**Background**
Our live-line maintenance team fits and replaces aviation warning spheres on the ground wires above our transmission lines. Today that takes a helicopter or a line outage. We need a remote-controlled robot that runs along the ground wire from a tower, takes one sphere into the span, clamps it there and returns. It must also take old spheres of the same pattern off.

**Goals**
- Carry one 600 mm sphere (NBR 15237) of up to 6.6 kg, with its clamp, which is part of this job.
- Work spans up to 500 m from the tower, controlled by radio.
- Climb 15 degrees with the sphere, on a damp wire.
- Work for 1 hour on its own 12 V supply at a mean 110 W.
- Stop, and hold on the slope, if the radio link is lost.
- Let the crew hang it on an unbroken wire, and handle the sphere with a hot stick or rope.

**Constraints**
- Wire: 3/8 in steel strand, 9.14 to 9.5 mm across (ASTM A475). The robot itself should also run on wires from 6.35 to 19 mm.
- The line stays live, so the wire carries induced current.
- Robot without sphere: 25 kg at most, and stowed within 600 x 250 x 1,000 mm.
- Fair weather only; light wind.
- The sphere must stay where it is put for years.
- Five a year, for our own crews. Parts and shop work: under 9,000 euros each.
- Our central workshop has lathes, mills, saws, welding, printers, a paint booth and an electronics bench. Regional firms cast, mould, form, cut, fold, plate and heat-treat for us, and catalogue suppliers deliver within a week.

---

**What the wire asks**

I start with the climb. I allow 20 kg for the robot and 6.6 kg for the sphere. On 15 degrees gravity takes 26.6 × 9.81 × sin 15° = 68 N. If the sphere slides on plastic shoes at a friction of 0.25, that adds 16 N. I allow 46 N more for rolling resistance and a light headwind, so the robot must pull 130 N.

Carrying the sphere off the nose is the obvious alternative to sliding it. Its centre would stand 483 mm ahead of the front wheel: 65 N × 0.483 m = 31 N m. The robot's own weight, 78 mm behind that wheel, gives only 15 N m back, so the rear wheel would lift unless something pressed it down. The sphere therefore rides on the wire on two acetal shoes, and the robot only pushes and pulls it.

**Letting the wire in**

A closed frame would need a gate that opens and still carries load. I choose a cage of two levels with a 60 mm gap, joined only on the far side by three short posts. The wire comes in from the near side and rises into the wheels. The price is an eccentric load: about 12 kg of lower level hangs 95 mm inboard of those posts, or 11 N m. In three 20 x 20 x 2 tubes that is about 5 MPa, which is small.

The upper level is 500 mm long, the lower 490, both 185 high and 210 wide. Batteries and tool go below, so the robot hangs upright; wheels, latch and electronics go above.

A sling round the top rails could slide along them and drop the robot, so a 4 mm plate with a 13 mm eye is welded on the middle cross bar. About that bar the batteries pull 6.0 kg × 118 mm = 0.71 kg m toward the tail, and the arm with its tool and both motors 3.6 kg × 163 mm = 0.59 kg m toward the nose; the rest balances. At 20 kg the centre of mass is then 6 mm behind the eye and some 270 mm below it, so the robot hangs within 2 degrees of level. Sideways the masses balance to a few millimetres. Even if the far top rail took all the weight at its middle, 196 N × 0.5 m / 4 = 25 N m would give 31 MPa, about half of what 6063 bears beside a weld.

**Grip on a damp slope**

Both wheels have a 90 degree groove, which presses on the wire 1.41 times as hard as the load. Weight alone gives 190 N × 1.41 × 0.3 = 80 N of grip on a damp wire, which is too little. So a third roller presses up from below through a 200 N spring. Its carriage hangs to one side of the wire and its rods will rub, so I count on only 145 N at the wire. That makes (190 + 145) × 1.41 × 0.3 = 142 N. Driving one wheel would use two thirds of it at best, so I drive both.

The wheels touch a 9.5 mm wire at a radius of 22.6 mm. The rear wheel has a 30:1 self-locking worm gearmotor, 1.6 N m. Two of these would pull 141 N, barely enough. The front motor has a more efficient 12:1 worm and a 22:55 gear pair, which gives 2.2 N m at the wheel. Together they pull 3.8 / 0.0226 = 168 N at 0.36 m/s. The rear worm still locks its wheel when power drops.

The front shaft runs in the near gear cover and the far plate. Dowels in the plate and the cover hold the gears' centre distance. The rear shaft runs in two 6001 bearings in one housing, and an Oldham coupling takes up the offset to its motor on the far plate, because a welded frame won't line them up.

The treads are polyurethane and the wire guides acetal. The pressure roller is bare bronze and bonded to the frame by a braid, so induced current has a path that avoids the ball bearings. An M10 screw, turned from above, lowers the roller 36 mm to let the wire in. It can also rise 8 mm from its place on a 9.5 mm wire. A 6.35 mm wire needs 4.5 of that, and the rest covers the treads' give and the wire's bow. At 200 N the screw's collar stands level with the shelf, so the crew needs no gauge. An idle nose roller stands 2 mm clear and catches the robot if it pitches.

**Holding and letting go of the sphere**

A fork drops into the groove of a stud on the sphere. The stud points at the fork's shaft, so a pull can't lift the fork. The motors' rated pull is 168 N; I design the latch for 200 N. Their peak is 7.6 / 0.0226 = 336 N, which a dry wire may let through if a sphere jams, so the power stages must limit the pull to 200 N or the latch be made stronger. Two rubber buffers do the pushing.

The clamp needs one screw that a machine can find. It points straight down out of the shell, 22 mm behind the wire, where a tool can reach it from below. A fixed boom would need a lifting stroke at its end and would be in the way while the crew hangs the sphere. A swinging arm does both jobs with one motor: it hangs 18 degrees forward of plumb while travelling, and swings up 45 degrees more to bring a socket under the sphere.

At the top the socket stands 27 degrees askew to the screw. A ball-ended hexagon of 16 mm accepts that, and a 38 mm funnel leads it in. The arm and tool weigh about 2.5 kg, centred 0.19 m out: 4 N m when raised. If the hexagons don't line up, the socket's spring pushes back with up to 19 N at 0.43 m, another 8 N m. The 12 N m total exceeds the motor's 10 N m rating for a moment but stays under its 15 N m clutch. The arm may swing 3 degrees further, because the wire sags under the robot and leaves the screw higher.

The M16 clamp screw should reach 5 kN: 0.2 × 16 mm × 5 kN = 16 N m. A planetary gearmotor, an 11 N m limiter and a 2:1 angle head give 21 N m. Closing 9 mm at 2 mm a turn takes 4.5 turns, or 18 s at 15 rpm. The aluminium jaws shut face to face, so the screw's force can't crush the strand; a rubber pad presses the wire into the groove, and two disc springs keep the screw tight. A bent loop below takes the hot stick.

**Supply and control**

Two 12 V, 10 Ah lead batteries hold 240 W h; at this rate I count on 60%, or 144 W h. Lithium would save several kilograms, but the mass limit doesn't need it and the cost aim argues against it. The travel, arm and tool motors hang on relays that short and brake them when released. The red stop button drops them all. Loss of radio must do the same through the controller's software, which isn't in the model yet. A steel plate under the relay board and a steel box round the radio modules shield them from the wire's field. All leads between the levels run behind the wire, clear of its way in.

**Building five a year**

At this volume I want no expensive tooling. The frame is sawn 6063 tube, TIG welded. Solid sleeves are welded in where bolts cross a tube, and drilled only in the finished frame, so welding distortion doesn't move the holes. Plates are laser cut from 6061, with bush and dowel holes reamed. Shelf, cover and cradles are folded 5052, which bends without cracking. Most shafts are turned stainless; the latch's is C45 and the tool's drive shaft 7075. The ASA half-spheres are thermoformed over one simple mould, since both halves have the same form before drilling. Motors, angle head, bearings, cameras and batteries are bought.

The near plate goes in first with the front drive, then the far plate, then the rear drive as one unit. Pressure roller, guides and latch follow; the arm is built between its plates and slides in from below. Shelf and batteries come next, and the latch's fork and shaft last. For service each battery comes out sideways once its strap and leads are off.

**Against the brief**

- Sphere of up to 6.6 kg: about 6.5 by estimate; to be weighed. A shell 0.1 mm too thick adds 0.12 kg, so its thickness must be held or the clamp lightened. It is 600 mm across as drawn; conformity to NBR 15237 isn't shown, and shell and clamp must be checked against it.
- Taking spheres off: the socket runs in reverse and the latch pulls the sphere home; to be tested on a clamp that has weathered.
- 15 degrees, damp: 142 N of grip against 130, by calculation. The margin is 9% and the friction is assumed, so to be tested.
- Stopping and holding when the link is lost: not yet met on a damp 15 degrees. Software that drops the relays must be added. The rear wheel then locks, but the centre of mass lies 78 mm behind the front wheel and some 108 mm below the wire. With the nose uphill the rear wheel then bears (190 N × 78 mm - 51 N × 108 mm) / 222 mm = 42 N of the weight and half the roller's 145 N, which gives 114 × 1.41 × 0.3 = 48 N of grip against 52 N after shoe friction. The shorted front motor only slows a slide. Before release the front drive must lock too, by its new motor's worm or a brake; both wheels together have 142 N. To be tested.
- One hour at 110 W: not yet met. The batteries give 144 / 110 = 1.3 h by calculation, to be tested with aged batteries, and for heat; but the travel motors are rated for only 20 minutes at 70 W. A 1,000 m round trip at 0.36 m/s takes 46 minutes. Even at about 55 W each that is outside their rating, and a tripped cut-out would strand the robot in the span. Before release both must become worm gearmotors of the same torque and speed that are rated for continuous running, the rear one still self-locking. They will cost some mass, and room that has yet to be found: the front one must stay above the wire's way in.
- Radio at 500 m, and induced current: 0.5 W at 915 MHz, braid and shields; to be tested on a live line.
- Wires from 6.35 to 19 mm: met for the robot, whose roller needs 4.5 of its 8 mm rise for the thinnest and 13.4 of its 36 mm drop for the thickest, which also fits the guides' 22 mm slot; the sphere's clamp fits only the 3/8 in strand.
- Hanging on an unbroken wire: the gap lets the wire in, and the eye stands 6 mm from the centre of mass, by calculation. Before release that centre must be weighed and the eye proved under load. Hot-stick handling by the loop: to be tested.
- Mass: about 20 kg by estimate, before the heavier travel motors, against 25; to be weighed with them. The model still has the present travel motors.
- Stowed size: met, at 511 mm over the buffers, 222 over the latch knob and bolt heads, and 861 from the satellite receiver to the plumb arm.
- Sphere staying put for years: to be tested. The pad's force on the wire, about 700 N by estimate, will fall as the rubber ages. What is left must be worked out against the sphere's 17 N pull on 15 degrees, plus wind and vibration.
- 9,000 euros: not costed. Lead batteries, welded tube and catalogue gearmotors serve it, but prices and shop hours have to be added up.

Some weak spots stay open. The operator judges the socket's seating by camera and motor current; trials must show that these suffice. The arm passes only a few millimetres from the lower shell when the clamp is fully open; that gap must be worked out with the arm's play and the wire's sag, and the clamp's opening reduced if they can touch. With no outer cover, it is a fair-weather tool.

design.py (build123d, millimetres) builds the pieces and their assembly, and ends with product, the parts list, where each made piece names the folder of its shop programs. Its other words: bodies: what moves as one, the first standing still; joins: how the copies of a body hold; joints: a tree, each at 0 in the pose drawn; stops: copies that meet at the end of a range; couples: gears, screws, belts and cables; springs: their two ends; cables: drawn only; order: each copy with the way it comes from, and how far; show: about six seconds of the product at work; stands: false if it is held, hung or bolted down; mounted: what a wall, door or bench holds; bends: pressed aside as the other moves; carries: the load of its use; yearly: how many are made in a year; spec: the ratings, loads, sizes and flows of such a product; drives: what moves each axis; tools: tool points with their payload. Part 1 of 4:

FILE: design.py
"""Ground-wire robot that takes a warning sphere along the wire into the span and clamps it there.

x runs along the wire from the frame's nose, y away from the open side, z up from the wire's centre.
"""
import math
from typing import NamedTuple

from build123d import *


def sin(degrees):
    return math.sin(math.radians(degrees))


def cos(degrees):
    return math.cos(math.radians(degrees))


def polar(centre, radius, angle):
    return (centre[0] + radius * cos(angle), centre[1] + radius * sin(angle))


XP, XN, YP, YN, ZP, ZN = (1, 0, 0), (-1, 0, 0), (0, 1, 0), (0, -1, 0), (0, 0, 1), (0, 0, -1)
ABOVE, BELOW = (Align.CENTER, Align.CENTER, Align.MIN), (Align.CENTER, Align.CENTER, Align.MAX)
NEAR, FAR = -1, 1
SIDES = (NEAR, FAR)

# ---------------------------------------------------------------- standards
PITCH = {3: 0.5, 4: 0.7, 5: 0.8, 6: 1, 8: 1.25, 10: 1.5, 12: 1.75, 16: 2}  # ISO coarse
CLEAR = {3: 3.4, 4: 4.5, 5: 5.5, 6: 6.6, 8: 9}
SINK = 2.24  # head of ISO 10642, in diameters
EDGE = 0.5  # lead-in chamfers
SHAFT_D, JOURNAL_D, COLLAR_D = 12, 11.95, 16  # seats, running fits in 12 H7, shoulders
BEARING_D, BEARING_W, BEARING_RING_D, LIP_D, LIP = 28, 8, 17.1, 23, 2  # 6001-2RS
BEARING_SEAT_D = BEARING_D - 0.02  # N7
CLIP_T, GROOVE_D, GROOVE_W = 1, 11.5, 1.1  # DIN 471 12 x 1
KEY_W, KEY_FLOOR, KEYWAY_TOP = 4, 3.5, 7.8  # DIN 6885 A, from the axis
KEY_L, SHORT_KEY_L, GEAR_KEY_L = 20, 16, 8
PIN_D, PIN_HUB_D, DOWEL_D = 4, 24, 4  # ISO 8752 4 x 24; ISO 2338 m6
BUSH_D, BUSH_FLANGE_D, BUSH_FLANGE, PRESS = 16, 20, 2, 0.04
CLINCH_D, E_GROOVE_D, E_GROOVE_W = 6.4, 8, 1.05  # hole of a self-clinching nut M5; DIN 6799 8
PLAY = 0.2  # end play of what turns in bushes
WIRE_D, WIRE_ENDS = 9.5, (-950, 850)  # 3/8 in steel ground wire
VEE, VEE_R = WIRE_D / 2 / sin(45), 1.5  # from the wire's centre to the root of a 90 degree groove; the radius in a roller's root

# ---------------------------------------------------------------- frame
TUBE, TUBE_WALL, VENT_D = 20, 2, 3
SLEEVE_D, SLEEVE_HOLE_D = 10, 10.1  # welded in solid where a bolt passes a tube, dressed flush, and drilled in the finished frame
UPPER_L, LOWER_L, LEVEL_H, LEVEL_GAP, WIDTH = 500, 490, 185, 60, 210
TOP_Z = 150
SILL_Z = TOP_Z - LEVEL_H
WAIST_Z = SILL_Z - LEVEL_GAP
BOTTOM_Z = WAIST_Z - LEVEL_H
HALF_TUBE = TUBE / 2
OUTER_Y = WIDTH / 2
INNER_Y = OUTER_Y - TUBE
RAIL_Y = OUTER_Y - HALF_TUBE
TOP_RAIL_Z, SILL_RAIL_Z = TOP_Z - HALF_TUBE, SILL_Z + HALF_TUBE
WAIST_RAIL_Z, BOTTOM_RAIL_Z = WAIST_Z - HALF_TUBE, BOTTOM_Z + HALF_TUBE
POST_XS = (HALF_TUBE, UPPER_L - HALF_TUBE)
LINK_XS = (HALF_TUBE, LOWER_L / 2, LOWER_L - HALF_TUBE)
BEARER_XS = (310, 426)
SILL_BOLTS = [(UPPER_L / 2 + k * 120, SILL_RAIL_Z) for k in (-1, 0, 1)]
GUIDE_BOLT_ZS = (-3, 55)
GUIDE_BOLTS = [(x, z) for x in POST_XS for z in GUIDE_BOLT_ZS]
POST_BOLT, RAIL_BOLT = (HALF_TUBE, 110), (69, TOP_RAIL_Z)
ARM_PLATE_BOLT_XS = (39, 99)
CLIP_XS = {NEAR: (218,), FAR: (115, 218, 276)}
TOOL_CLIP, MAINS_CLIP = (280, WAIST_RAIL_Z), (444, WAIST_RAIL_Z)
AERIAL_X, GPS_X = 468, 383
EYE_LS, EYE_H, EYE_HOLE_D, EYE_HOLE_Z = (40, 20), 25, 13, 12  # the lifting eye: its length at foot and top; heights from its foot

PLATE = 4
BAY_Y = INNER_Y - PLATE
PLATE_TOP_Z, FAR_HORN_X, CROSS_BAR_GAP = 78, 100, 2

# ---------------------------------------------------------------- travel
AXLE_Z = 26
NOSE, FRONT, REAR = (62, AXLE_Z), (178, AXLE_Z), (400, AXLE_Z)
WHEEL_D, WHEEL_W, HUB_D, TREAD_SQUEEZE, NOSE_BORE_D = 64, 30, 30, 0.8, 12.05
NOSE_LIFT = 2  # the idle nose roller stands clear of the wire, so the driven wheels bear all the weight
MODULE, PINION_TEETH, GEAR_TEETH, GEAR_W, BACKLASH = 1, 22, 55, 9, 0.1
MESH_ANGLE = 97
PINION = polar(FRONT, MODULE * (PINION_TEETH + GEAR_TEETH) / 2, MESH_ANGLE)
PINION_TURN = MESH_ANGLE + 180 + 180 / PINION_TEETH
PINION_HUB_D, PINION_HUB_L = 18, 8
GEAR_Y = INNER_Y + 1  # the gears' inner face
COVER_T, COVER_W, COVER_H, COVER_DEEP, COVER_SPAN, COVER_HOLE_D = 3, 88, 68, 21, 136, 20
COVER_DOWELS = [(s * 60, 0) for s in SIDES]  # with those of the oval housing they hold the gears' centre distance
DOWEL_SLOT = (5, DOWEL_D + 0.04)  # the second dowel of each pair stands in a slot that points at the first
COVER_SCREWS = [(x, s * 24) for x, z in COVER_DOWELS for s in SIDES]
COVER_Y = INNER_Y + COVER_DEEP  # inside of the cover's face
GUARD_T, GUARD_FLOOR, GUARD_WALL, GUARD_GAP, GUARD_EAR_D = 20.5, 1.5, 3.5, 1.5, 12
GUARD_SCREWS = [(s * 30, -22) for s in SIDES]
OVAL_EAR_D, OVAL_EAR_R, OVAL_TURN = 12, 21, 109
OVAL_LUG_D, OVAL_LUG_R = 9, 18.5  # for its dowels
OVAL_T = BEARING_W + LIP
SPACER_L = COVER_Y - BEARING_W - GEAR_Y - GEAR_W
SHAFT_HOLE_D = 18
REAR_SCREWS = [(sx * 35, sz * 20) for sx in (-1, 0, 1) for sz in SIDES]
REAR_FLANGE, REAR_BOSS_D, REAR_HOUSING_L, SHIM_T = (86, 56, 10), 34, 62, 1
REAR_SLIP_D = BEARING_D + 0.02  # G7: only the seat at the bore's bottom is a press fit
REAR_BEARING_YS = (-BAY_Y + SHIM_T, -BAY_Y + REAR_HOUSING_L - OVAL_T)
COUPLING_D, COUPLING_Y, COUPLING_L, COUPLING_DEEP, REAR_FLAT = 25, 16.5, 28, 12, 5


class WormMotor(NamedTuple):
    """A worm gearmotor: the output is z, the front face z = 0, and the can points to +x."""
    housing_d: float
    thick: float
    offset: float
    worm_d: float
    worm_l: float
    brush_l: float
    can_l: float
    can_w: float
    can_t: float
    hole_r: float


SMALL_MOTOR = WormMotor(54, 33, 24, 20, 30, 12, 42, 36, 25, 20)
TRAVEL_MOTOR = WormMotor(58, 36, 24, 22, 34, 14, 85, 46, 30, 20)
LARGE_MOTOR = WormMotor(72, 36, 30, 26, 60, 16, 70, 46, 34, 26)
MOTOR_SHAFT_D, MOTOR_FLAT, MOTOR_BOSS_D, MOTOR_TAP = 8, 3, 14, 8
FRONT_MOTOR_SHAFT_L, REAR_MOTOR_SHAFT_L, HOLLOW_D = 22, 12.5, 20
FRONT_MOTOR_TURN, REAR_MOTOR_TURN, LATCH_MOTOR_TURN, ARM_MOTOR_TURN = -45, -95, -12, -14

# ---------------------------------------------------------------- pressure roller
ROLLER = ((FRONT[0] + REAR[0]) / 2, -22)
ROLLER_D, ROLLER_W, ROLLER_DROP = 50, 24, 36
ROLLER_RISE = 8  # to follow a wire as thin as 6.35, the treads' give and the wire's bow; the rods stay under the shelf
TENSION_Y, ROD_X = 38, 24
CARRIAGE_Y, CARRIAGE = 13, (72, 40, 25)
CARRIAGE_Z = ROLLER[1] - CARRIAGE[2] / 2
SHANK_WELL = (11, 4)  # in the carriage: it takes the screw's plain shank when the roller is right up
BLOCK_Y, BLOCK_H = 21, 30
BLOCK_Z = CARRIAGE_Z + CARRIAGE[2] + ROLLER_RISE + BUSH_FLANGE
BLOCK_SCREWS = [(sx * ROD_X, BLOCK_H / 2 + sz * BLOCK_H / 4) for sx in SIDES for sz in SIDES]
BLOCK_TOP_Z = BLOCK_Z + BLOCK_H
ROD_CLIP_Z = BLOCK_TOP_Z + BUSH_FLANGE + ROLLER_DROP
SPRING_D, SPRING_WIRE, SPRING_COILS, SPRING_FREE, SPRING_FITTED = 20, 3, 5, 36, 29  # 200 N
TENSION_COLLAR_D, TENSION_THREAD_ZS, CLIP_GAP = 22, (-66, -4), 0.8
TENSION_HEAD_D, TENSION_HEAD_AF, TENSION_HEAD_L = 19, 17, 10
ROLLER_PIN_HEAD, ROLLER_PIN_AF, ROLLER_PIN_THREAD_L = (18, 6), 14, 13

# ---------------------------------------------------------------- wire guides
GUIDE_T, GUIDE_ZS, GUIDE_SLOT, GUIDE_FLARE, GUIDE_R = 12, (-12, 63), 22, 6, 6
HORN_W, HORN_Z, MOUTH_Z, SCOOP_Y, SCOOP_Z = 14, -58, -50, 22, 50
ROOF_END_Z, ROOF_ANGLE = -5.5, 45  # the roof passes under the wheels' rims and ends inside their grooves
KEEPER_D, KEEPER_Z, KEEPER_GRIP = 6, -44, 80
FAR_HORN_Y = GUIDE_SLOT / 2 + HORN_W
NEAR_HORN_Y = FAR_HORN_Y - KEEPER_GRIP + PLAY  # a 19 mm wire rises between this horn and the lowered roller
BUFFER_D, BUFFER_L, BUFFER_Y = 15, 15, 66

# ---------------------------------------------------------------- sphere
SPHERE_R, SHELL_T, SPHERE_X = 300, 3, -305
RIM_Z, SEAM_TRAVEL, WIRE_NOTCH_D = 0.5, 9, 16
DRAIN_D, DRAIN_ANGLES = 8, range(9, 180, 18)
SHELL_INSIDE_R = SPHERE_R - SHELL_T
RING_D, RING_W, RING_Z = 593, 20, 12  # a flat rib inside each rim
SCREW_Y = 22  # the clamp screw and the tool lie behind the wire
JAW_L, JAW_YS, JAW_H, JAW_PIN_X, JAW_PLAY = 70, (-12, 38), 30, 25, 0.3
JAW_LIFT = 0.5  # the upper jaw's groove stands clear of the wire while the sphere rides on its shoes
JAW_PAD_W, JAW_PAD_T, JAW_PAD_SUNK, CHANNEL_W = 12, 6, 2.5, 14  # squeezed 1.3 by 9.14 mm strand (ASTM A475), 1.75 by 9.5
JAW_PIN_D, JAW_PIN_L, JAW_PIN_THREAD_L = 8, 50, 11  # ISO 7379 8 x 50
JAW_OPEN = JAW_PIN_L - JAW_H
BRACE_W, BRACE_T, BRACE_Z, BRACE_SCREW_X, BRACE_KNEE_R = 26, 3, 17, 20, 50
SHOE_X, SHOE_L, SHOE_SLOT, SHOE_LIP_Z, SHOE_BELL, SHOE_SCREW_GAP = 150, 20, 10, -6, 2.5, 12
COLUMN_D, JAW_STUD, RELIEF, TOMMY_D = 18, (12, 19), (2.2, 3), 6  # thread and length; undercut; for a bar that tightens it
FOOT_D, FOOT_T, FOOT_HUB_D, FOOT_HUB_T, FOOT_RECESS, FOOT_WELL = 120, 10, 24, 22, 4, (14, 9)
FOOT_LAND_D, GLUE_BED, SHELL_SCREW_ANGLE = 76, 2, 6  # the shell lies on the land, and the glue round it
CLAMP_SCREW_D, CLAMP_THREAD_L, CLAMP_SHANK_D = 16, 56, 18
SCREW_COLLAR_D, SCREW_COLLAR_L, COLLAR_PIN_L = 22, 13, 20
DISC_D, DISC_BORE_D, DISC_T, DISC_CONE, DISCS = 23, 12.2, 1.5, 0.6, 2  # DIN 2093, nested: 5 kN at 0.33 mm
BALL_D, BALL_AF, BALL_TIP, BALL_RELIEF_D, NECK_D, NECK_L = 18, 16, 7, 6, 11, 20  # a ball-ended hexagon
SEAT_D, SEAT_T, BACKING_T = 50, 5, 6
LOOP_D, LOOP_BEND_R, LOOP_ROLL, LOOP_PITCH = 10, 25, 11, 13
LOOP_LEG_RS = (328, 290)
LOOP_CORNERS = [(-15, LOOP_LEG_RS[0]), (205, LOOP_LEG_RS[0]), (250, 372), (334, 264), (256, 216),
                (218, LOOP_LEG_RS[1]), (130, LOOP_LEG_RS[1])]
LOOP_CLIP_X, LOOP_CLIP, LOOP_POST_D, LOOP_POST_R = 176, (12, 16, 60), 20, 340
LOOP_HOLE_D, LOOP_CLIP_HOLE_D = LOOP_D + 0.2, LOOP_D + 0.5  # the clip takes both legs as they come off the bender
STAY_SPOT_D, STAY_SPOT_AT = 13, 7  # the spot face on which the stay's slanted hole starts; from the stay's axis
STAY_ANGLE = 27  # from the post under the outer leg to the stay under the inner one
STAY_R = LOOP_LEG_RS[1] / cos(STAY_ANGLE)

# ---------------------------------------------------------------- latch
LATCH = (57, 86)
STUD_ANGLE = math.degrees(math.atan2(LATCH[1], LATCH[0] - SPHERE_X))  # the stud points at the latch shaft
LATCH_R = math.hypot(LATCH[0] - SPHERE_X, LATCH[1])
FORK_REACH, FORK_T, FORK_W, FORK_BRIDGE_ZS = 42, 6, 36, (15, 24)
FORK_TIP_T, FORK_TIP_ANGLE, FORK_TAPER_ANGLE = 2, 20, 10  # past the stud's axis
FORK_SLOT, FORK_MOUTH, FORK_KNEE_Z, LATCH_OPEN = 12, 28, -3, 40
STUD_D, STUD_NECK_D, STUD_GROOVE, STUD_CHAMFER, STUD_HEAD_L = 22, 10, 12, 2, 8
LATCH_PLATE_Y = -FORK_W / 2 - PLAY - BUSH_FLANGE
LATCH_MOTOR_Y = LATCH_PLATE_Y - PLATE - SMALL_MOTOR.thick
LATCH_KNOB_Y, LATCH_STEM_D, PILLAR_D = -90, 14, 16
KNOB_D, KNOB_L, KNOB_GRIP, KNOB_BORE_L, KNOB_PIN_Z = 34, 24, 13, 16, 5.5
LATCH_SENSOR = polar(LATCH, 38, 163)
SENSOR_D, SENSOR_L, SENSOR_GAP = 8, 50, 1.2  # M8 x 1 inductive switch

# ---------------------------------------------------------------- arm and tool
PIVOT = (90, -170)
ARM_HANG, ARM_L, ARM_TAIL, ARM_BAR, ARM_Y = 18, 515, 16, 20, -12
BAR_FIT = 0.3  # takes square bar to EN 755-4, 20 +- 0.25; each bracket's screw draws it to one wall
ARM_PLATE_XS, ARM_PLATE_TOP_Z, ARM_WINDOW_XS, ARM_WINDOW_TOP_Z = (27, 109), -149, (48, 88), -200
FAR_ARM_PLATE_XS = (27, 132)
TOOL_OFFSET, TOOL_REACH = 34, 430  # the drive shaft beside the bar; the socket from the pivot
BRACKET_T, BRACKET_SQUARE, PILOT_FIT, BRACKET_R = 12, 32, 0.1, 4
MOTOR_BRACKET_U, MOTOR_BRACKET_D, STEADY_U, STEADY_D = 92, 48, 152, 38
TOOL_MOTOR_D, TOOL_GEAR_L, TOOL_CAN_L, TOOL_BOSS_D, TOOL_HOLE_R, TOOL_SHAFT_L = 42, 68, 70, 25, 17.5, 34
LIMITER_D, LIMITER_U, LIMITER_L, LIMITER_DEEP = 36, 110, 39, 16
HEAD, HEAD_U, HEAD_BORE_D, HEAD_DEEP = 36, 394, 20, 24
HEAD_CLAMP_U, HEAD_CLAMP_T, HEAD_CLAMP_LEG, HEAD_SCREW_X = 404, 20, 19, 9
SOCKET_TRAVEL, SOCKET_TAIL, SOCKET_GUIDE_D = 15, 4, 14.5  # it slides on a key in the head's hollow output
SOCKET_SPRING_D, SOCKET_SPRING_WIRE, SOCKET_SPRING_COILS, SOCKET_SPRING_FREE, SOCKET_SPRING_FITTED = 17, 1.1, 4, 35, 25  # 8 to 19 N
SOCKET_D, SOCKET_BODY_D, SOCKET_MOUTH_D, SOCKET_AF, SOCKET_CORNER_R = 40, 26, 38, 16.5, 0.5  # a wide funnel; the hexagon's play lets the ball stand askew
SOCKET_FLOOR, SOCKET_DEEP, SOCKET_CHIP_ROOM, BALL_SEAT = 8, 11.5, 1.5, 8.5  # its length keeps the arm off the wide-open shell
SOCKET_FLOOR_Z = SOCKET_SPRING_FITTED + SOCKET_FLOOR
SOCKET_SEAT = SOCKET_FLOOR_Z + BALL_SEAT
SOCKET_X = TOOL_OFFSET - HEAD / 2
SEAT_X = SOCKET_X - SOCKET_SEAT
REACH_X = PIVOT[0] - SPHERE_X
BALL_Z = PIVOT[1] - math.sqrt(TOOL_REACH**2 + SEAT_X**2 - REACH_X**2)
ARM_SWING = math.degrees(math.atan2(REACH_X, PIVOT[1] - BALL_Z) + math.atan2(SEAT_X, TOOL_REACH)) - ARM_HANG
ARM_FOLLOW = 3  # degrees past the swing: the wire sags under the robot, which lifts the sphere's screw away from the socket
ARM_SENSOR = polar(polar(PIVOT, 60, -90 - ARM_HANG), TOOL_OFFSET, -ARM_HANG)
WIRE_Z = -PIVOT[1] + ARM_L * cos(ARM_HANG) + ARM_BAR / 2 * sin(ARM_HANG)  # the arm's tip is the lowest point

# ---------------------------------------------------------------- batteries and electronics
SHEET = 2
BATTERY, BATTERY_LID, BATTERY_X, BATTERY_YS = (151, 65, 111), 12, 368, (-72.5, 47.5)
PAD, PAD_FITTED, PAD_X = (25, 25, 3), 2, 58  # foam over, under and against each end
CRADLE_Z = BOTTOM_Z + TUBE + SHEET
BATTERY_Z = CRADLE_Z + PAD_FITTED
TERMINAL, TERMINAL_X, TERMINAL_Y = (14, 12, 8), 60, -24
BOOT_WALL, BOOT_GRIP, BOOT_WINDOW = 2, 0.2, (9.5, 5)
CRADLE_W, CRADLE_EAR, STRAP_TAB_L = 28, 20, 12
CRADLE_X = BATTERY[0] / 2 + PAD_FITTED + SHEET
STRAP_BOLT_X = CRADLE_X + 12
FUSE_BOX, FUSE_LUG, FUSE_Y = (22, 38, 18), 8, -6
CHARGE_BOX, CHARGE_POLE_Y, CHARGE_POLE_DS = (30, 40, 18), 12, (9, 7)  # behind the rear bearer
SHELF_Z, SHELF_XS, SHELF_TAIL_X, SKIRT_Z = 82, (226, 478), 498, 61
SHELF_SCREWS = [(x, 69) for x in (268, 456)]
BOARD, BOARD_AT, STANDOFF_L = (140, 110, 1.6), (382, -3), 15
BOARD_HOLES = [(sx * (BOARD[0] / 2 - 5), y) for sx in SIDES for y in (-50, 4)]
BOARD_RESTS = [(k * 32, 44) for k in (-1, 0, 1)]  # under the row of terminals
BOARD_HOLE_D = 3.2
SHIELD_T, SHIELD_RIM = 1, 4
BOARD_Z = SHELF_Z + SHIELD_T + STANDOFF_L
CHANNELS = {"front": -48, "arm": -16, "tool": 16, "rear": 48}  # relay pairs along the board's far edge
PLUGS = {"latch": (-65, -34), "latch sensor": (-65, -20), "radio": (0, 51), "arm encoder": (-32, 51),
         "arm sensor": (-64, 51), "rear encoder": (32, 51), "stop": (64, 51), "gps": (10, -50),
         "video": (-65, -7), "supply": (62, -26)}
GROMMET_HOLE_D, GROMMET_BORE_D, GROMMET_D, GROMMET_LIP, GROMMET_Y = 18, 14, 21, 1.5, 69
SUPPLY_GROMMET = (470, BOARD_AT[1] + PLUGS["supply"][1])
GROMMETS = [(BOARD_AT[0] + x, GROMMET_Y) for x in CHANNELS.values()] + [SUPPLY_GROMMET]
STOP_AT, STOP_D, SWITCH_AT, SWITCH_D, PANEL_FIT = (473, 14), 16, (473, 58), 12, 0.2
STOP_HEAD_D, STOP_HEAD_ZS = 40, (22, 40)  # it stands free under the open top of the tail
BOX, BOX_AT, BOX_EAR, BOX_NOTCH = (36, 76, 19), (249, 26), 14, (12, 12)
BOX_SCREW_Y = BOX[1] / 2 + 9
RADIO, VIDEO, MODULE_Y = (22, 30, 12), (22, 30, 10), 17
SMA_D, SMA_PITCH, SMA_ZS, VIDEO_AERIAL = 6.35, 0.706, (19.5, 24), (9, 20)  # 1/4-36 SMA socket
CAMERA, CAMERA_SCREW_X, LENS = (32, 26, 26), 9, (16, 14)
LATCH_CAMERA = (72, 114), 25  # place and downward tilt: it sees the latch and the seam
TOOL_CAMERA = (48, -238), 17  # it looks under the sphere at the screw and the socket
GPS, TIE_W, TIE_T, TIE_Z = (24, 20, 26), 3.6, 1.2, 2
AERIAL, CLIP_W, CLIP_BORE_D, CLIP_WALL, CLIP_DROP = (16, 32), 12, 8, 1.2, 14


# ================================================================ features
class Bore(NamedTuple):
    """A hole. kind: drill, ream, sink (countersunk), tap (through) or blind (tapped to depth)."""
    at: tuple
    along: tuple
    d: float
    depth: float
    kind: str = "drill"
    pitch: float = 0

    @property
    def lead(self):
        return self.pitch or PITCH[round(self.d)]


def through(points, thick, d, kind="drill", pitch=0):
    """Holes through a piece that lies between z = 0 and z = thick."""
    return [Bore((x, y, thick), ZN, d, thick, kind, pitch) for x, y in points]


def around(centre, points):
    return [(centre[0] + x, centre[1] + y) for x, y in points]


def drill(holes):
    for hole in holes:
        with Locations(Plane(hole.at, z_dir=-Vector(hole.along))):
            d = CLEAR[hole.d] if hole.kind == "sink" else hole.d
            Cylinder(d / 2, hole.depth, align=BELOW, mode=Mode.SUBTRACT)
            if hole.kind == "sink":
                Cone(0, SINK * hole.d / 2, SINK * hole.d / 2, align=BELOW, mode=Mode.SUBTRACT)
            if hole.kind == "blind":
                Cylinder((d - hole.lead) / 2, hole.depth + 2 * hole.lead, align=BELOW, mode=Mode.SUBTRACT)


def half_section(points):
    with BuildSketch(Plane.XZ) as section:
        Polygon(*points, align=None)
    return section.sketch


def stepped(start, steps):
    """The outline (r, z) of a shaft from its steps (diameter, end), with chamfered ends."""
    line = []
    for d, end in steps:
        line += [(d / 2, start), (d / 2, end)]
        start = end
    (r0, z0), (r1, z1) = line[0], line[-1]
    return [(r0 - EDGE, z0), (r0, z0 + EDGE), *line[1:-1], (r1, z1 - EDGE), (r1 - EDGE, z1)]


def solid_section(line):
    return half_section([(0, line[0][1]), *line, (0, line[-1][1])])


def ring_section(line, bore):
    """The same round a bore with lead-ins."""
    r, z0, z1 = bore / 2, line[0][1], line[-1][1]
    return half_section([(r, z0 + EDGE), (r + EDGE, z0), *line, (r + EDGE, z1), (r, z1 - EDGE)])


def vee_rim(d, width, root):
    """The outline of a roller with a 90 degree groove."""
    r, w = d / 2, width / 2
    return [(r - EDGE, -w), (r, EDGE - w), (r, root - r), (root, 0), (r, r - root), (r, w - EDGE), (r - EDGE, w)]


def rod(d, z0, z1, bore=0):
    with BuildPart() as part:
        with BuildSketch(Plane.XY.offset(z0)):
            Circle(d / 2)
            if bore:
                Circle(bore / 2, mode=Mode.SUBTRACT)
        extrude(amount=z1 - z0)
    return part.part


def cut_grooves(starts, d=GROOVE_D, width=GROOVE_W):
    for z in starts:
        with BuildSketch(Plane.XY.offset(z)) as groove:
            Circle(SHAFT_D / 2 + EDGE)
            Circle(d / 2, mode=Mode.SUBTRACT)
        extrude(groove.sketch, width, mode=Mode.SUBTRACT)


def cut_key_seats(seats):
    for z, length in seats:
        with BuildSketch(Plane.YZ.offset(KEY_FLOOR)) as seat:
            with Locations((0, z)):
                SlotOverall(length, KEY_W, rotation=90)
        extrude(seat.sketch, KEY_W, mode=Mode.SUBTRACT)


def cut_keyway(z0, z1):
    with Locations((KEYWAY_TOP / 2, 0, z0)):
        Box(KEYWAY_TOP, KEY_W, z1 - z0, align=ABOVE, mode=Mode.SUBTRACT)


def cross_pin_hole(z, d):
    return Bore((d / 2, 0, z), XN, PIN_D, d)


def folded(plane, corners, t):
    """The section of a strip bent at an inside radius of one thickness; corners lie on its middle line."""
    with BuildSketch(plane) as strip:
        with BuildLine():
            FilletPolyline(*corners, radius=1.5 * t)
        trace(line_width=t)
    return strip.sketch


def hat(half_span, half_width, ear_z, top_z):
    return [(-half_span, ear_z), (-half_width, ear_z), (-half_width, top_z),
            (half_width, top_z), (half_width, ear_z), (half_span, ear_z)]


def motor_holes(centre, turn, motor):
    return [polar(centre, motor.hole_r, turn + 45 + 90 * k) for k in range(4)]


# ================================================================ frame: 20 x 20 x 2 tube, TIG welded
class Tube(NamedTuple):
    length: float
    mitred: bool
    bolts: tuple = ()

    @property
    def holes(self):
        """Holes for the sleeves through both walls; a square-cut tube without one gets a vent for welding."""
        bolts = [Bore((x, 0, HALF_TUBE), ZN, SLEEVE_HOLE_D, TUBE) for x in self.bolts]
        return bolts or [Bore((self.length / 2, -HALF_TUBE, 0), YP, VENT_D, TUBE_WALL)] * (not self.mitred)


NEAR_TOP_RAIL = Tube(UPPER_L, True, (RAIL_BOLT[0], *CLIP_XS[NEAR]))
FAR_TOP_RAIL = Tube(UPPER_L, True, (RAIL_BOLT[0], *CLIP_XS[FAR], AERIAL_X))
SILL_RAIL = Tube(UPPER_L, True, tuple(x for x, z in SILL_BOLTS))
TAIL_POST = Tube(LEVEL_H, True, tuple(z - SILL_Z for z in GUIDE_BOLT_ZS))
NOSE_POST = Tube(LEVEL_H, True, (*TAIL_POST.bolts, POST_BOLT[1] - SILL_Z))
WAIST_RAIL = Tube(LOWER_L, True)
LOWER_RAIL = Tube(LOWER_L, True, ARM_PLATE_BOLT_XS)
FAR_WAIST_RAIL = Tube(LOWER_L, True, (*ARM_PLATE_BOLT_XS, TOOL_CLIP[0], MAINS_CLIP[0]))
LOWER_POST = Tube(LEVEL_H, True)
CROSS_BAR = Tube(2 * INNER_Y, False)
BEARER = Tube(2 * INNER_Y, False, (INNER_Y + FUSE_Y,))
LINK_POST = Tube(LEVEL_GAP, False)
MID_POST = Tube(LEVEL_H - 2 * TUBE, False)
SLEEVE_HOLES = through([(0, 0)], TUBE, CLEAR[5])


def make_bolt_sleeve():
    with BuildPart() as part:
        Cylinder(SLEEVE_D / 2, TUBE, align=ABOVE)
        drill(SLEEVE_HOLES)
    return part.part


def tube(sizes):
    """Along x from 0; the mitres lean toward +y, the inside of the frame."""
    with BuildPart() as part:
        with BuildSketch(Plane.YZ):
            Rectangle(TUBE, TUBE)
            Rectangle(TUBE - 2 * TUBE_WALL, TUBE - 2 * TUBE_WALL, mode=Mode.SUBTRACT)
        extrude(amount=sizes.length)
        if sizes.mitred:
            with BuildSketch():
                Trapezoid(sizes.length, TUBE, 45, align=(Align.MIN, Align.CENTER))
            extrude(amount=TUBE, both=True, mode=Mode.INTERSECT)
        drill(sizes.holes)
    return part.part


def make_near_top_rail():
    return tube(NEAR_TOP_RAIL)


def make_far_top_rail():
    return tube(FAR_TOP_RAIL)


def make_sill_rail():
    return tube(SILL_RAIL)


def make_nose_post():
    return tube(NOSE_POST)


def make_tail_post():
    return tube(TAIL_POST)


def make_waist_rail():
    return tube(WAIST_RAIL)


def make_far_waist_rail():
    return tube(FAR_WAIST_RAIL)


def make_lower_rail():
    return tube(LOWER_RAIL)


def make_lower_post():
    return tube(LOWER_POST)


def make_cross_bar():
    return tube(CROSS_BAR)


def make_bearer():
    return tube(BEARER)


def make_link_post():
    return tube(LINK_POST)


def make_mid_post():
    return tube(MID_POST)


# ================================================================ plates: drawn in the robot's x and z
PLATE_R = 2
OVAL_SCREWS = [polar((0, 0), OVAL_EAR_R, OVAL_TURN + a) for a in (0, 180)]
OVAL_DOWELS = [polar((0, 0), OVAL_LUG_R, OVAL_TURN + a) for a in (90, 270)]
FRONT_MOTOR_SCREWS = [p for p in motor_holes(PINION, FRONT_MOTOR_TURN, TRAVEL_MOTOR) if p[1] < PLATE_TOP_Z]
REAR_MOTOR_SCREWS = motor_holes(REAR, REAR_MOTOR_TURN, TRAVEL_MOTOR)
LATCH_MOTOR_SCREWS = motor_holes(LATCH, LATCH_MOTOR_TURN, SMALL_MOTOR)
ARM_MOTOR_SCREWS = motor_holes(PIVOT, ARM_MOTOR_TURN, LARGE_MOTOR)
LATCH_CAMERA_SCREWS, TOOL_CAMERA_SCREWS = ([polar(at, s * CAMERA_SCREW_X, tilt) for s in SIDES] for at, tilt in (LATCH_CAMERA, TOOL_CAMERA))
LOW_BOLTS = [(x, BOTTOM_RAIL_Z) for x in ARM_PLATE_BOLT_XS]
WAIST_BOLTS = [(x, WAIST_RAIL_Z) for x in ARM_PLATE_BOLT_XS]


def sunk_from_behind(points, d=4):
    return [Bore((x, y, 0), ZP, d, PLATE, "sink") for x, y in points]


SIDE_HOLES = through(SILL_BOLTS + GUIDE_BOLTS, PLATE, CLEAR[5]) + through(SHELF_SCREWS, PLATE, CLINCH_D, "ream") + through([NOSE], PLATE, CLEAR[6])
NEAR_PLATE_HOLES = (SIDE_HOLES + through(around(FRONT, COVER_SCREWS), PLATE, CLINCH_D, "ream")
                    + through(around(FRONT, COVER_DOWELS), PLATE, DOWEL_D, "ream") + through(around(REAR, REAR_SCREWS), PLATE, CLEAR[5])
                    + through([FRONT], PLATE, SHAFT_HOLE_D) + through([PINION], PLATE, MOTOR_BOSS_D, "ream")
                    + through(FRONT_MOTOR_SCREWS, PLATE, 4, "sink") + through(around(FRONT, GUARD_SCREWS), PLATE, CLEAR[4]))
FAR_PLATE_HOLES = (SIDE_HOLES + through([POST_BOLT, RAIL_BOLT] + around((ROLLER[0], BLOCK_Z), BLOCK_SCREWS), PLATE, CLEAR[5])
                   + through(around(FRONT, OVAL_SCREWS) + LATCH_CAMERA_SCREWS, PLATE, CLEAR[4]) + through([FRONT], PLATE, COVER_HOLE_D)
                   + sunk_from_behind(REAR_MOTOR_SCREWS))
LATCH_PLATE_HOLES = (sunk_from_behind([POST_BOLT, RAIL_BOLT], 5) + through([LATCH], PLATE, BUSH_D, "ream")
                     + through([LATCH_SENSOR], PLATE, SENSOR_D, "tap", 1) + sunk_from_behind(LATCH_MOTOR_SCREWS))
NEAR_ARM_PLATE_HOLES = through(LOW_BOLTS, PLATE, CLEAR[5]) + through([PIVOT], PLATE, BUSH_D, "ream")
FAR_ARM_PLATE_HOLES = (NEAR_ARM_PLATE_HOLES + through(WAIST_BOLTS, PLATE, CLEAR[5]) + through(TOOL_CAMERA_SCREWS, PLATE, CLEAR[4])
                       + through([ARM_SENSOR], PLATE, SENSOR_D, "tap", 1) + sunk_from_behind(ARM_MOTOR_SCREWS))


def plate(corners, holes):
    with BuildPart() as part:
        with BuildSketch() as outline:
            Polygon(*corners, align=None)
            fillet(outline.vertices(), PLATE_R)
        extrude(amount=PLATE)
        drill(holes)
    return part.part


def make_near_side_plate():
    return plate([(0, SILL_Z), (UPPER_L, SILL_Z), (UPPER_L, PLATE_TOP_Z), (0, PLATE_TOP_Z)], NEAR_PLATE_HOLES)


def make_far_side_plate():
    notch_x, notch_z = TUBE + CROSS_BAR_GAP, TOP_Z - TUBE - CROSS_BAR_GAP
    return plate([(0, SILL_Z), (UPPER_L, SILL_Z), (UPPER_L, PLATE_TOP_Z), (FAR_HORN_X, PLATE_TOP_Z), (FAR_HORN_X, TOP_Z),
                  (notch_x, TOP_Z), (notch_x, notch_z), (0, notch_z)], FAR_PLATE_HOLES)


def make_latch_plate():
    left, right, low, high = 2, LATCH[0] + 27, LATCH[1] - 26, RAIL_BOLT[1] + 8
    return plate([(left, LATCH[1] + 4), (LATCH[0] - 22, low), (right, low), (right, high), (LATCH[0], high),
                  (left, POST_BOLT[1] + 8)], LATCH_PLATE_HOLES)


def make_near_arm_plate():
    (x0, x1), (w0, w1) = ARM_PLATE_XS, ARM_WINDOW_XS
    return plate([(x0, BOTTOM_Z), (w0, BOTTOM_Z), (w0, ARM_WINDOW_TOP_Z), (w1, ARM_WINDOW_TOP_Z), (w1, BOTTOM_Z),
                  (x1, BOTTOM_Z), (x1, ARM_PLATE_TOP_Z), (x0, ARM_PLATE_TOP_Z)], NEAR_ARM_PLATE_HOLES)


def make_far_arm_plate():
    x0, x1 = FAR_ARM_PLATE_XS
    return plate([(x0, BOTTOM_Z), (x1, BOTTOM_Z), (x1, WAIST_Z), (x0, WAIST_Z)], FAR_ARM_PLATE_HOLES)


def make_lifting_eye():
    """Drawn in the robot's y and z. It stands on the middle cross bar, over the robot's centre of mass."""
    foot, top = (length / 2 for length in EYE_LS)
    return plate([(-foot, 0), (foot, 0), (top, EYE_H), (-top, EYE_H)], through([(0, EYE_HOLE_Z)], PLATE, EYE_HOLE_D))


# ================================================================ bent sheet
COVER_LINE = hat(COVER_SPAN / 2, (COVER_W - COVER_T) / 2, COVER_T / 2, COVER_DEEP + COVER_T / 2)
COVER_EAR_HOLES = through(COVER_SCREWS, COVER_T, CLEAR[5])
COVER_FACE_HOLES = [Bore((x, y, COVER_DEEP + COVER_T), ZN, d, COVER_T)
                    for (x, y), d in [((0, 0), COVER_HOLE_D), *((p, CLEAR[4]) for p in OVAL_SCREWS)]]
COVER_DOWEL_PAIRS = ((COVER_DOWELS, 0), (OVAL_DOWELS, COVER_DEEP))  # with the inner face that they enter
COVER_DOWEL_HOLES = [Bore((*first, z), ZP, DOWEL_D, COVER_T, "ream") for (first, second), z in COVER_DOWEL_PAIRS]


def dowel_slot(pair, z):
    first, second = (Vector(*point, z) for point in pair)
    with BuildSketch(Plane(second, x_dir=second - first, z_dir=ZP)) as slot:
        SlotOverall(*DOWEL_SLOT)
    return slot.sketch


def make_gear_cover():
    """The holes and slots for its dowels are cut in one set-up, after bending."""
    with BuildPart() as part:
        extrude(folded(Plane.XZ, COVER_LINE, COVER_T), COVER_H / 2, both=True)
        drill(COVER_EAR_HOLES + COVER_FACE_HOLES + COVER_DOWEL_HOLES)
        for pair, z in COVER_DOWEL_PAIRS:
            extrude(dowel_slot(pair, z), COVER_T, mode=Mode.SUBTRACT)
    return part.part


SKIRT_Y = INNER_Y + SHEET / 2
SHELF_LINE = [(-SKIRT_Y, SKIRT_Z), (-SKIRT_Y, SHELF_Z - SHEET / 2), (SKIRT_Y, SHELF_Z - SHEET / 2), (SKIRT_Y, SKIRT_Z)]
BOX_SCREWS = [(0, s * BOX_SCREW_Y) for s in SIDES]
SHELF_TOP_HOLES = [Bore((x, y, SHELF_Z), ZN, d, SHEET) for points, d in (
    (around(BOARD_AT, BOARD_HOLES + BOARD_RESTS) + around(BOX_AT, BOX_SCREWS), CLEAR[3]), (GROMMETS, GROMMET_HOLE_D),
    ([STOP_AT], STOP_D + PANEL_FIT), ([SWITCH_AT], SWITCH_D + PANEL_FIT), ([(ROLLER[0], TENSION_Y)], TENSION_COLLAR_D + 2)) for x, y in points]
SHELF_SKIRT_HOLES = [Bore((x, s * (INNER_Y + SHEET), z), (0, -s, 0), CLEAR[5], SHEET) for s in SIDES for x, z in SHELF_SCREWS]


def make_shelf():
    with BuildPart() as part:
        extrude(folded(Plane.YZ.offset(SHELF_XS[0]), SHELF_LINE, SHEET), SHELF_XS[1] - SHELF_XS[0], dir=XP)
        with Locations(((SHELF_XS[1] + SHELF_TAIL_X) / 2, 0, SHELF_Z)):
            Box(SHELF_TAIL_X - SHELF_XS[1], 2 * BAY_Y, SHEET, align=BELOW)
        drill(SHELF_TOP_HOLES + SHELF_SKIRT_HOLES)
    return part.part


CRADLE_TOP_Z = BATTERY[2] + 2 * PAD_FITTED
CRADLE_LINE = hat(CRADLE_X + CRADLE_EAR, CRADLE_X - SHEET / 2, CRADLE_TOP_Z - SHEET / 2, -SHEET / 2)
STRAP_BOLTS = [(s * STRAP_BOLT_X, 0) for s in SIDES]
CRADLE_HOLES = [Bore((x, y, CRADLE_TOP_Z), ZN, CLEAR[5], SHEET) for x, y in STRAP_BOLTS]


def make_battery_cradle():
    with BuildPart() as part:
        extrude(folded(Plane.XZ, CRADLE_LINE, SHEET), CRADLE_W / 2, both=True)
        drill(CRADLE_HOLES)
    return part.part


STRAP_TAB_Y = BATTERY[1] / 2 + EDGE + SHEET / 2
STRAP_LINE = [(-STRAP_TAB_Y, -STRAP_TAB_L), (-STRAP_TAB_Y, SHEET / 2), (STRAP_TAB_Y, SHEET / 2), (STRAP_TAB_Y, -STRAP_TAB_L)]
STRAP_HOLES = through(STRAP_BOLTS, SHEET, CLEAR[5])


def make_battery_strap():
    """Two tabs reach over the battery's sides."""
    with BuildPart() as part:
        extrude(folded(Plane.YZ, STRAP_LINE, SHEET), CRADLE_W / 2, both=True)
        Box(2 * (CRADLE_X + CRADLE_EAR), CRADLE_W, SHEET, align=ABOVE)
        drill(STRAP_HOLES)
    return part.part


SHIELD_HOLES = through(BOARD_HOLES + BOARD_RESTS, SHIELD_T, CLEAR[3])


def make_shield_plate():
    """Soft steel between the wire and the relay board."""
    with BuildPart() as part:
        with BuildSketch():
            RectangleRounded(BOARD[0] + 2 * SHIELD_RIM, BOARD[1] + 2 * SHIELD_RIM, PLATE_R)
        extrude(amount=SHIELD_T)
        drill(SHIELD_HOLES)
    return part.part


BOX_WALL_X, BOX_FLOOR_L, BOX_TAB_W = (BOX[0] - SHIELD_T) / 2, BOX[1] - 3, BOX[0] - 8
BOX_SPAN = BOX[1] + 2 * BOX_EAR
BOX_LINE = [(-BOX_WALL_X, BOX[2] - 0.2), (-BOX_WALL_X, SHIELD_T / 2), (BOX_WALL_X, SHIELD_T / 2), (BOX_WALL_X, BOX[2] - 0.2)]
LID_LINE = hat(BOX_SPAN / 2, (BOX[1] + SHIELD_T) / 2, 1.5 * SHIELD_T, BOX[2] + SHIELD_T / 2)
LID_HOLES = [Bore((x, y, 2 * SHIELD_T), ZN, CLEAR[3], SHIELD_T) for x, y in BOX_SCREWS]
LID_AERIAL_HOLE = Bore((0, -MODULE_Y, BOX[2] + SHIELD_T), ZN, VIDEO_AERIAL[0] + 1, SHIELD_T)


def make_shield_box():
    with BuildPart() as part:
        extrude(folded(Plane.XZ, BOX_LINE, SHIELD_T), BOX_FLOOR_L / 2, both=True)
        Box(BOX_TAB_W, BOX_SPAN, SHIELD_T, align=ABOVE)
        with Locations(*[(0, s * MODULE_Y, BOX_LINE[0][1]) for s in SIDES]):  # ways for the leads
            Box(BOX[0], *BOX_NOTCH, align=BELOW, mode=Mode.SUBTRACT)
        drill(through(BOX_SCREWS, SHIELD_T, CLEAR[3]))
    return part.part


def make_shield_lid():
    with BuildPart() as part:
        extrude(folded(Plane.YZ, LID_LINE, SHIELD_T), BOX[0] / 2, both=True)
        drill([*LID_HOLES, LID_AERIAL_HOLE])
    return part.part


def make_relay_board():
    with BuildPart() as part:
        Box(*BOARD, align=ABOVE)
        drill(through(BOARD_HOLES, BOARD[2], BOARD_HOLE_D))
    return part.part


# ================================================================ travel drives; a shaft's z is the robot's y
HALF_WHEEL = WHEEL_W / 2
HUB_LINE = stepped(-HALF_WHEEL, [(HUB_D, HALF_WHEEL)])
WHEEL_LINE = vee_rim(WHEEL_D, WHEEL_W, AXLE_Z - VEE)
NOSE_D = WHEEL_D - 2 * NOSE_LIFT
NOSE_LINE = vee_rim(NOSE_D, WHEEL_W, AXLE_Z - VEE - NOSE_LIFT)
FRONT_SHAFT_LINE = stepped(-COVER_Y - COVER_T, [(SHAFT_D, -GEAR_Y), (COLLAR_D, -HALF_WHEEL), (SHAFT_D, BAY_Y - EDGE)])
FRONT_SHAFT_GROOVES = (-COVER_Y - GROOVE_W, HALF_WHEEL)
FRONT_SHAFT_KEYS = ((-GEAR_Y - GEAR_W / 2, GEAR_KEY_L), (0, KEY_L))
REAR_SHAFT_LINE = stepped(REAR_BEARING_YS[0], [(SHAFT_D, REAR_BEARING_YS[0] + BEARING_W), (COLLAR_D, REAR_BEARING_YS[1]),
                                               (SHAFT_D, COUPLING_Y + COUPLING_DEEP)])
REAR_SHAFT_GROOVES = (-HALF_WHEEL - GROOVE_W, HALF_WHEEL)
REAR_SHAFT_KEYS = ((0, KEY_L),)
NOSE_AXLE_LINE = stepped(-BAY_Y, [(COLLAR_D, -HALF_WHEEL - PLAY), (JOURNAL_D, BAY_Y)])
NOSE_AXLE_GROOVES = (HALF_WHEEL + PLAY,)
NOSE_AXLE_HOLES = [Bore((0, 0, s * BAY_Y), (0, 0, -s), 6, 14, "blind") for s in SIDES]
SPACER_LINE = stepped(0, [(COLLAR_D, SPACER_L)])
PINION_HOLES = [Bore((PINION_HUB_D / 2, 0, GEAR_W + PINION_HUB_L / 2), XN, 4, (PINION_HUB_D - MOTOR_SHAFT_D) / 2 + 1, "tap")]


def shaft(line, grooves=(), keys=(), holes=()):
    with BuildPart() as part:
        revolve(solid_section(line), Axis.Z)
        cut_grooves(grooves)
        cut_key_seats(keys)
        drill(holes)
    return part.part


def sleeve(line, bore, holes=()):
    with BuildPart() as part:
        revolve(ring_section(line, bore), Axis.Z)
        drill(holes)
    return part.part


def roller(line, bore):
    with BuildPart() as part:
        revolve(ring_section(line, bore), Axis.Z)
        fillet([edge for edge in part.edges().filter_by(GeomType.CIRCLE) if abs(edge.center().Z) < EDGE], VEE_R)
    return part.part


def make_front_shaft():
    return shaft(FRONT_SHAFT_LINE, FRONT_SHAFT_GROOVES, FRONT_SHAFT_KEYS)


def make_rear_shaft():
    with BuildPart() as part:
        add(shaft(REAR_SHAFT_LINE, REAR_SHAFT_GROOVES, REAR_SHAFT_KEYS))
        with Locations((SHAFT_D / 2, 0, COUPLING_Y + 2)):  # the flat for the coupling's set screw
            Box(SHAFT_D - 2 * REAR_FLAT, SHAFT_D, COUPLING_DEEP, align=ABOVE, mode=Mode.SUBTRACT)
    return part.part


def make_nose_axle():
    return shaft(NOSE_AXLE_LINE, NOSE_AXLE_GROOVES, holes=NOSE_AXLE_HOLES)


def make_nose_roller():
    """It catches the robot when it pitches forward."""
    return roller(NOSE_LINE, NOSE_BORE_D)


def make_gear_spacer():
    return sleeve(SPACER_LINE, SHAFT_D)


def make_wheel_hub():
    """Knurled outside for the tread."""
    with BuildPart() as part:
        revolve(ring_section(HUB_LINE, SHAFT_D), Axis.Z)
        cut_keyway(-HALF_WHEEL, HALF_WHEEL)
    return part.part


def make_wheel_tread():
    """Polyurethane, 90 Shore A."""
    return roller(WHEEL_LINE, HUB_D - TREAD_SQUEEZE)


def spur(teeth):
    """Involute teeth of 20 degrees, the first on +x."""
    pitch_r = MODULE * teeth / 2
    base_r, tip_r, root_r = pitch_r * cos(20), pitch_r + MODULE, pitch_r - 1.25 * MODULE

    def involute(r):
        angle = math.acos(base_r / max(r, base_r))
        return math.degrees(math.tan(angle) - angle)

    half = math.degrees((math.pi * MODULE / 2 - BACKLASH) / pitch_r) / 2 + involute(pitch_r)
    radii = [root_r + (tip_r - root_r) * k / 4 for k in range(5)]
    with BuildSketch() as outline:
        with BuildLine():
            for k in range(teeth):
                up, down, following = ([polar((0, 0), r, 360 * n / teeth + s * (half - involute(r))) for r in radii]
                                       for n, s in ((k, -1), (k, 1), (k + 1, -1)))
                Spline(*up)
                RadiusArc(up[-1], down[-1], -tip_r)
                Spline(*down[::-1])
                RadiusArc(down[0], following[0], -root_r)
        make_face()
    return outline.sketch


def make_pinion():
    with BuildPart() as part:
        extrude(spur(PINION_TEETH), GEAR_W)
        Cylinder(PINION_HUB_D / 2, GEAR_W + PINION_HUB_L, align=ABOVE)
        Hole(MOTOR_SHAFT_D / 2)
        drill(PINION_HOLES)
    return part.part


def make_gear():
    with BuildPart() as part:
        extrude(spur(GEAR_TEETH), GEAR_W)
        Hole(SHAFT_D / 2)
        cut_keyway(0, GEAR_W)
    return part.part


OVAL_HOLES = (through([(s * OVAL_EAR_R, 0) for s in SIDES], OVAL_T, 4, "tap")
              + through([(0, s * OVAL_LUG_R) for s in SIDES], OVAL_T, DOWEL_D, "ream"))
REAR_HOUSING_HOLES = [Bore((x, y, 0), ZN, 5, REAR_FLANGE[2], "tap") for x, y in REAR_SCREWS]


def belt(circles):
    """The outline of a belt round the circles (x, y, radius), counter-clockwise."""
    ways = [math.degrees(math.atan2(b[1] - a[1], b[0] - a[0]) - math.acos((a[2] - b[2]) / math.dist(a[:2], b[:2])))
            for a, b in zip(circles, circles[1:] + circles[:1])]
    with BuildSketch() as outline:
        with BuildLine():
            for k, (x, y, r) in enumerate(circles):
                CenterArc((x, y), r, ways[k - 1], (ways[k] - ways[k - 1]) % 360)
                following = circles[(k + 1) % len(circles)]
                Line(polar((x, y), r, ways[k]), polar(following, following[2], ways[k]))
        make_face()
    return outline.sketch


GUARD_POCKETS = [(*centre, MODULE * (teeth + 2) / 2 + GUARD_GAP) for centre, teeth in (
    ((0, 0), GEAR_TEETH), ((PINION[0] - FRONT[0], FRONT[1] - PINION[1]), PINION_TEETH))]
GUARD_HOLES = [Bore((x, -z, GUARD_T), ZN, 4, 10, "blind") for x, z in GUARD_SCREWS]


def guard_outline():
    gear, pinion = [(x, y, r + GUARD_WALL) for x, y, r in GUARD_POCKETS]
    left, right = [(*hole.at[:2], GUARD_EAR_D / 2) for hole in GUARD_HOLES]
    return belt([right, gear, left, gear, pinion, gear])

def make_gear_guard():
    """It fills the cover's open ends and keeps fingers out of the mesh; its top lies on the side plate."""
    with BuildPart() as part:
        extrude(guard_outline(), GUARD_T)
        for (x, y, r), floor in zip(GUARD_POCKETS, (0, GUARD_FLOOR)):
            with Locations((x, y, floor)):
                Cylinder(r, GUARD_T, align=ABOVE, mode=Mode.SUBTRACT)
        drill(GUARD_HOLES)
    return part.part


def cut_bearing_seat(centre, top, deep):
    """A seat, open at top, with a lip that touches the outer ring only."""
    with Locations((*centre, top)):
        Hole(LIP_D / 2)
        Cylinder(BEARING_SEAT_D / 2, deep, align=BELOW, mode=Mode.SUBTRACT)
        Cone(BEARING_SEAT_D / 2, BEARING_D / 2 + EDGE, EDGE, align=BELOW, mode=Mode.SUBTRACT)


def oval_outline():
    ear, lug = OVAL_EAR_D / 2, OVAL_LUG_D / 2
    return belt([(OVAL_EAR_R, 0, ear), (0, OVAL_LUG_R, lug), (-OVAL_EAR_R, 0, ear), (0, -OVAL_LUG_R, lug)])


def make_oval_housing():
    with BuildPart() as part:
        extrude(oval_outline(), OVAL_T)
        cut_bearing_seat((0, 0), OVAL_T, BEARING_W)
        drill(OVAL_HOLES)
    return part.part


def make_rear_housing():
    """Its flange's face is z = 0; the boss hangs below."""
    with BuildPart() as part:
        with BuildSketch():
            RectangleRounded(*REAR_FLANGE[:2], BRACKET_R)
        extrude(amount=-REAR_FLANGE[2])
        Cylinder(REAR_BOSS_D / 2, REAR_HOUSING_L, align=BELOW)
        cut_bearing_seat((0, 0), 0, REAR_HOUSING_L - LIP)
        Cylinder(REAR_SLIP_D / 2, REAR_HOUSING_L - OVAL_T, align=BELOW, mode=Mode.SUBTRACT)
        drill(REAR_HOUSING_HOLES)
    return part.part


# ================================================================ pressure roller
ROLLER_LINE = vee_rim(ROLLER_D, ROLLER_W, -ROLLER[1] - VEE)
BUSH_LINE = [(BUSH_D / 2 - 0.3, -PLATE), ((BUSH_D + PRESS) / 2, EDGE - PLATE), ((BUSH_D + PRESS) / 2, 0),
             (BUSH_FLANGE_D / 2, 0), (BUSH_FLANGE_D / 2, BUSH_FLANGE)]
ROLLER_PIN_Y = -ROLLER_W / 2 - PLAY
ROLLER_PIN_LINE = stepped(ROLLER_PIN_Y - ROLLER_PIN_HEAD[1], [(ROLLER_PIN_HEAD[0], ROLLER_PIN_Y), (JOURNAL_D, CARRIAGE_Y),
                                                              (6.4, CARRIAGE_Y + 2.5), (8, CARRIAGE_Y + ROLLER_PIN_THREAD_L)])
GUIDE_ROD_LINE = stepped(CARRIAGE_Z, [(SHAFT_D + PRESS, CARRIAGE_Z + CARRIAGE[2]), (JOURNAL_D, ROD_CLIP_Z + 3)])
GUIDE_ROD_LINE[2] = (GUIDE_ROD_LINE[2][0], GUIDE_ROD_LINE[2][1] - 1)  # the press fit's lead-in
SPRING_TOP_Z = BLOCK_TOP_Z + SPRING_FITTED
TENSION_SCREW_LINE = stepped(TENSION_THREAD_ZS[0], [(10, SPRING_TOP_Z), (TENSION_COLLAR_D, SHELF_Z), (TENSION_HEAD_D, SHELF_Z + TENSION_HEAD_L)])
E_GROOVE_Z = BLOCK_Z - CLIP_GAP - E_GROOVE_W
RODS = [(s * ROD_X, TENSION_Y) for s in SIDES]
BOND_Y = TENSION_Y - 15
CARRIAGE_HOLES = (through(RODS, CARRIAGE[2], SHAFT_D, "ream") + through([(0, TENSION_Y)], CARRIAGE[2], 10, "tap")
                  + [Bore((0, CARRIAGE_Y, CARRIAGE[2] / 2), YP, 8, ROLLER_PIN_THREAD_L + 1.5, "blind"),
                     Bore((-ROD_X, BOND_Y, 0), ZP, 4, 12, "blind")])
CARRIAGE_WELL = Bore((0, TENSION_Y, CARRIAGE[2]), ZN, *SHANK_WELL)
BLOCK_HOLES = (through(RODS, BLOCK_H, BUSH_D, "ream") + through([(0, TENSION_Y)], BLOCK_H, 10.2)
               + [Bore((x, BAY_Y, z), YN, 5, 14, "blind") for x, z in BLOCK_SCREWS])


def make_pressure_roller():
    """Bare bronze: the robot's one metal contact with the wire."""
    return roller(ROLLER_LINE, SHAFT_D)


def make_bush():
    return sleeve(BUSH_LINE, SHAFT_D)


def make_roller_pin():
    with BuildPart() as part:
        revolve(solid_section(ROLLER_PIN_LINE), Axis.Z)
        with Locations(*[(s * (ROLLER_PIN_AF / 2 + 2), 0, ROLLER_PIN_Y) for s in SIDES]):  # spanner flats
            Box(4, ROLLER_PIN_HEAD[0], ROLLER_PIN_HEAD[1], align=BELOW, mode=Mode.SUBTRACT)
    return part.part


def make_guide_rod():
    return shaft(GUIDE_ROD_LINE, (ROD_CLIP_Z,))


def make_tension_screw():
    """A socket wrench turns it from above. A clip under the guide block keeps the spring loaded until the roller meets the wire;
    half a turn more draws the collar level with the shelf, which marks 200 N."""
    with BuildPart() as part:
        revolve(solid_section(TENSION_SCREW_LINE), Axis.Z)
        cut_grooves([E_GROOVE_Z], E_GROOVE_D, E_GROOVE_W)
        with BuildSketch(Plane.XY.offset(SHELF_Z)):
            Circle(TENSION_COLLAR_D / 2)
            RegularPolygon(TENSION_HEAD_AF / 2, 6, major_radius=False, mode=Mode.SUBTRACT)
        extrude(amount=TENSION_HEAD_L, mode=Mode.SUBTRACT)
    return part.part


def make_tension_spring():
    return rod(SPRING_D, 0, SPRING_FITTED, SPRING_D - 2 * SPRING_WIRE)


def make_carriage():
    with BuildPart() as part:
        with Locations((0, CARRIAGE_Y + CARRIAGE[1] / 2)):
            Box(*CARRIAGE, align=ABOVE)
        drill([*CARRIAGE_HOLES, CARRIAGE_WELL])
    return part.part


def make_guide_block():
    with BuildPart() as part:
        with Locations((0, (BLOCK_Y + BAY_Y) / 2)):
            Box(CARRIAGE[0], BAY_Y - BLOCK_Y, BLOCK_H, align=ABOVE)
        drill(BLOCK_HOLES)
    return part.part


# ================================================================ wire guides: drawn in the robot's y and z
GUIDE_FACE_HOLES = through([(s * BUFFER_Y, AXLE_Z) for s in SIDES], GUIDE_T, 4, "tap")
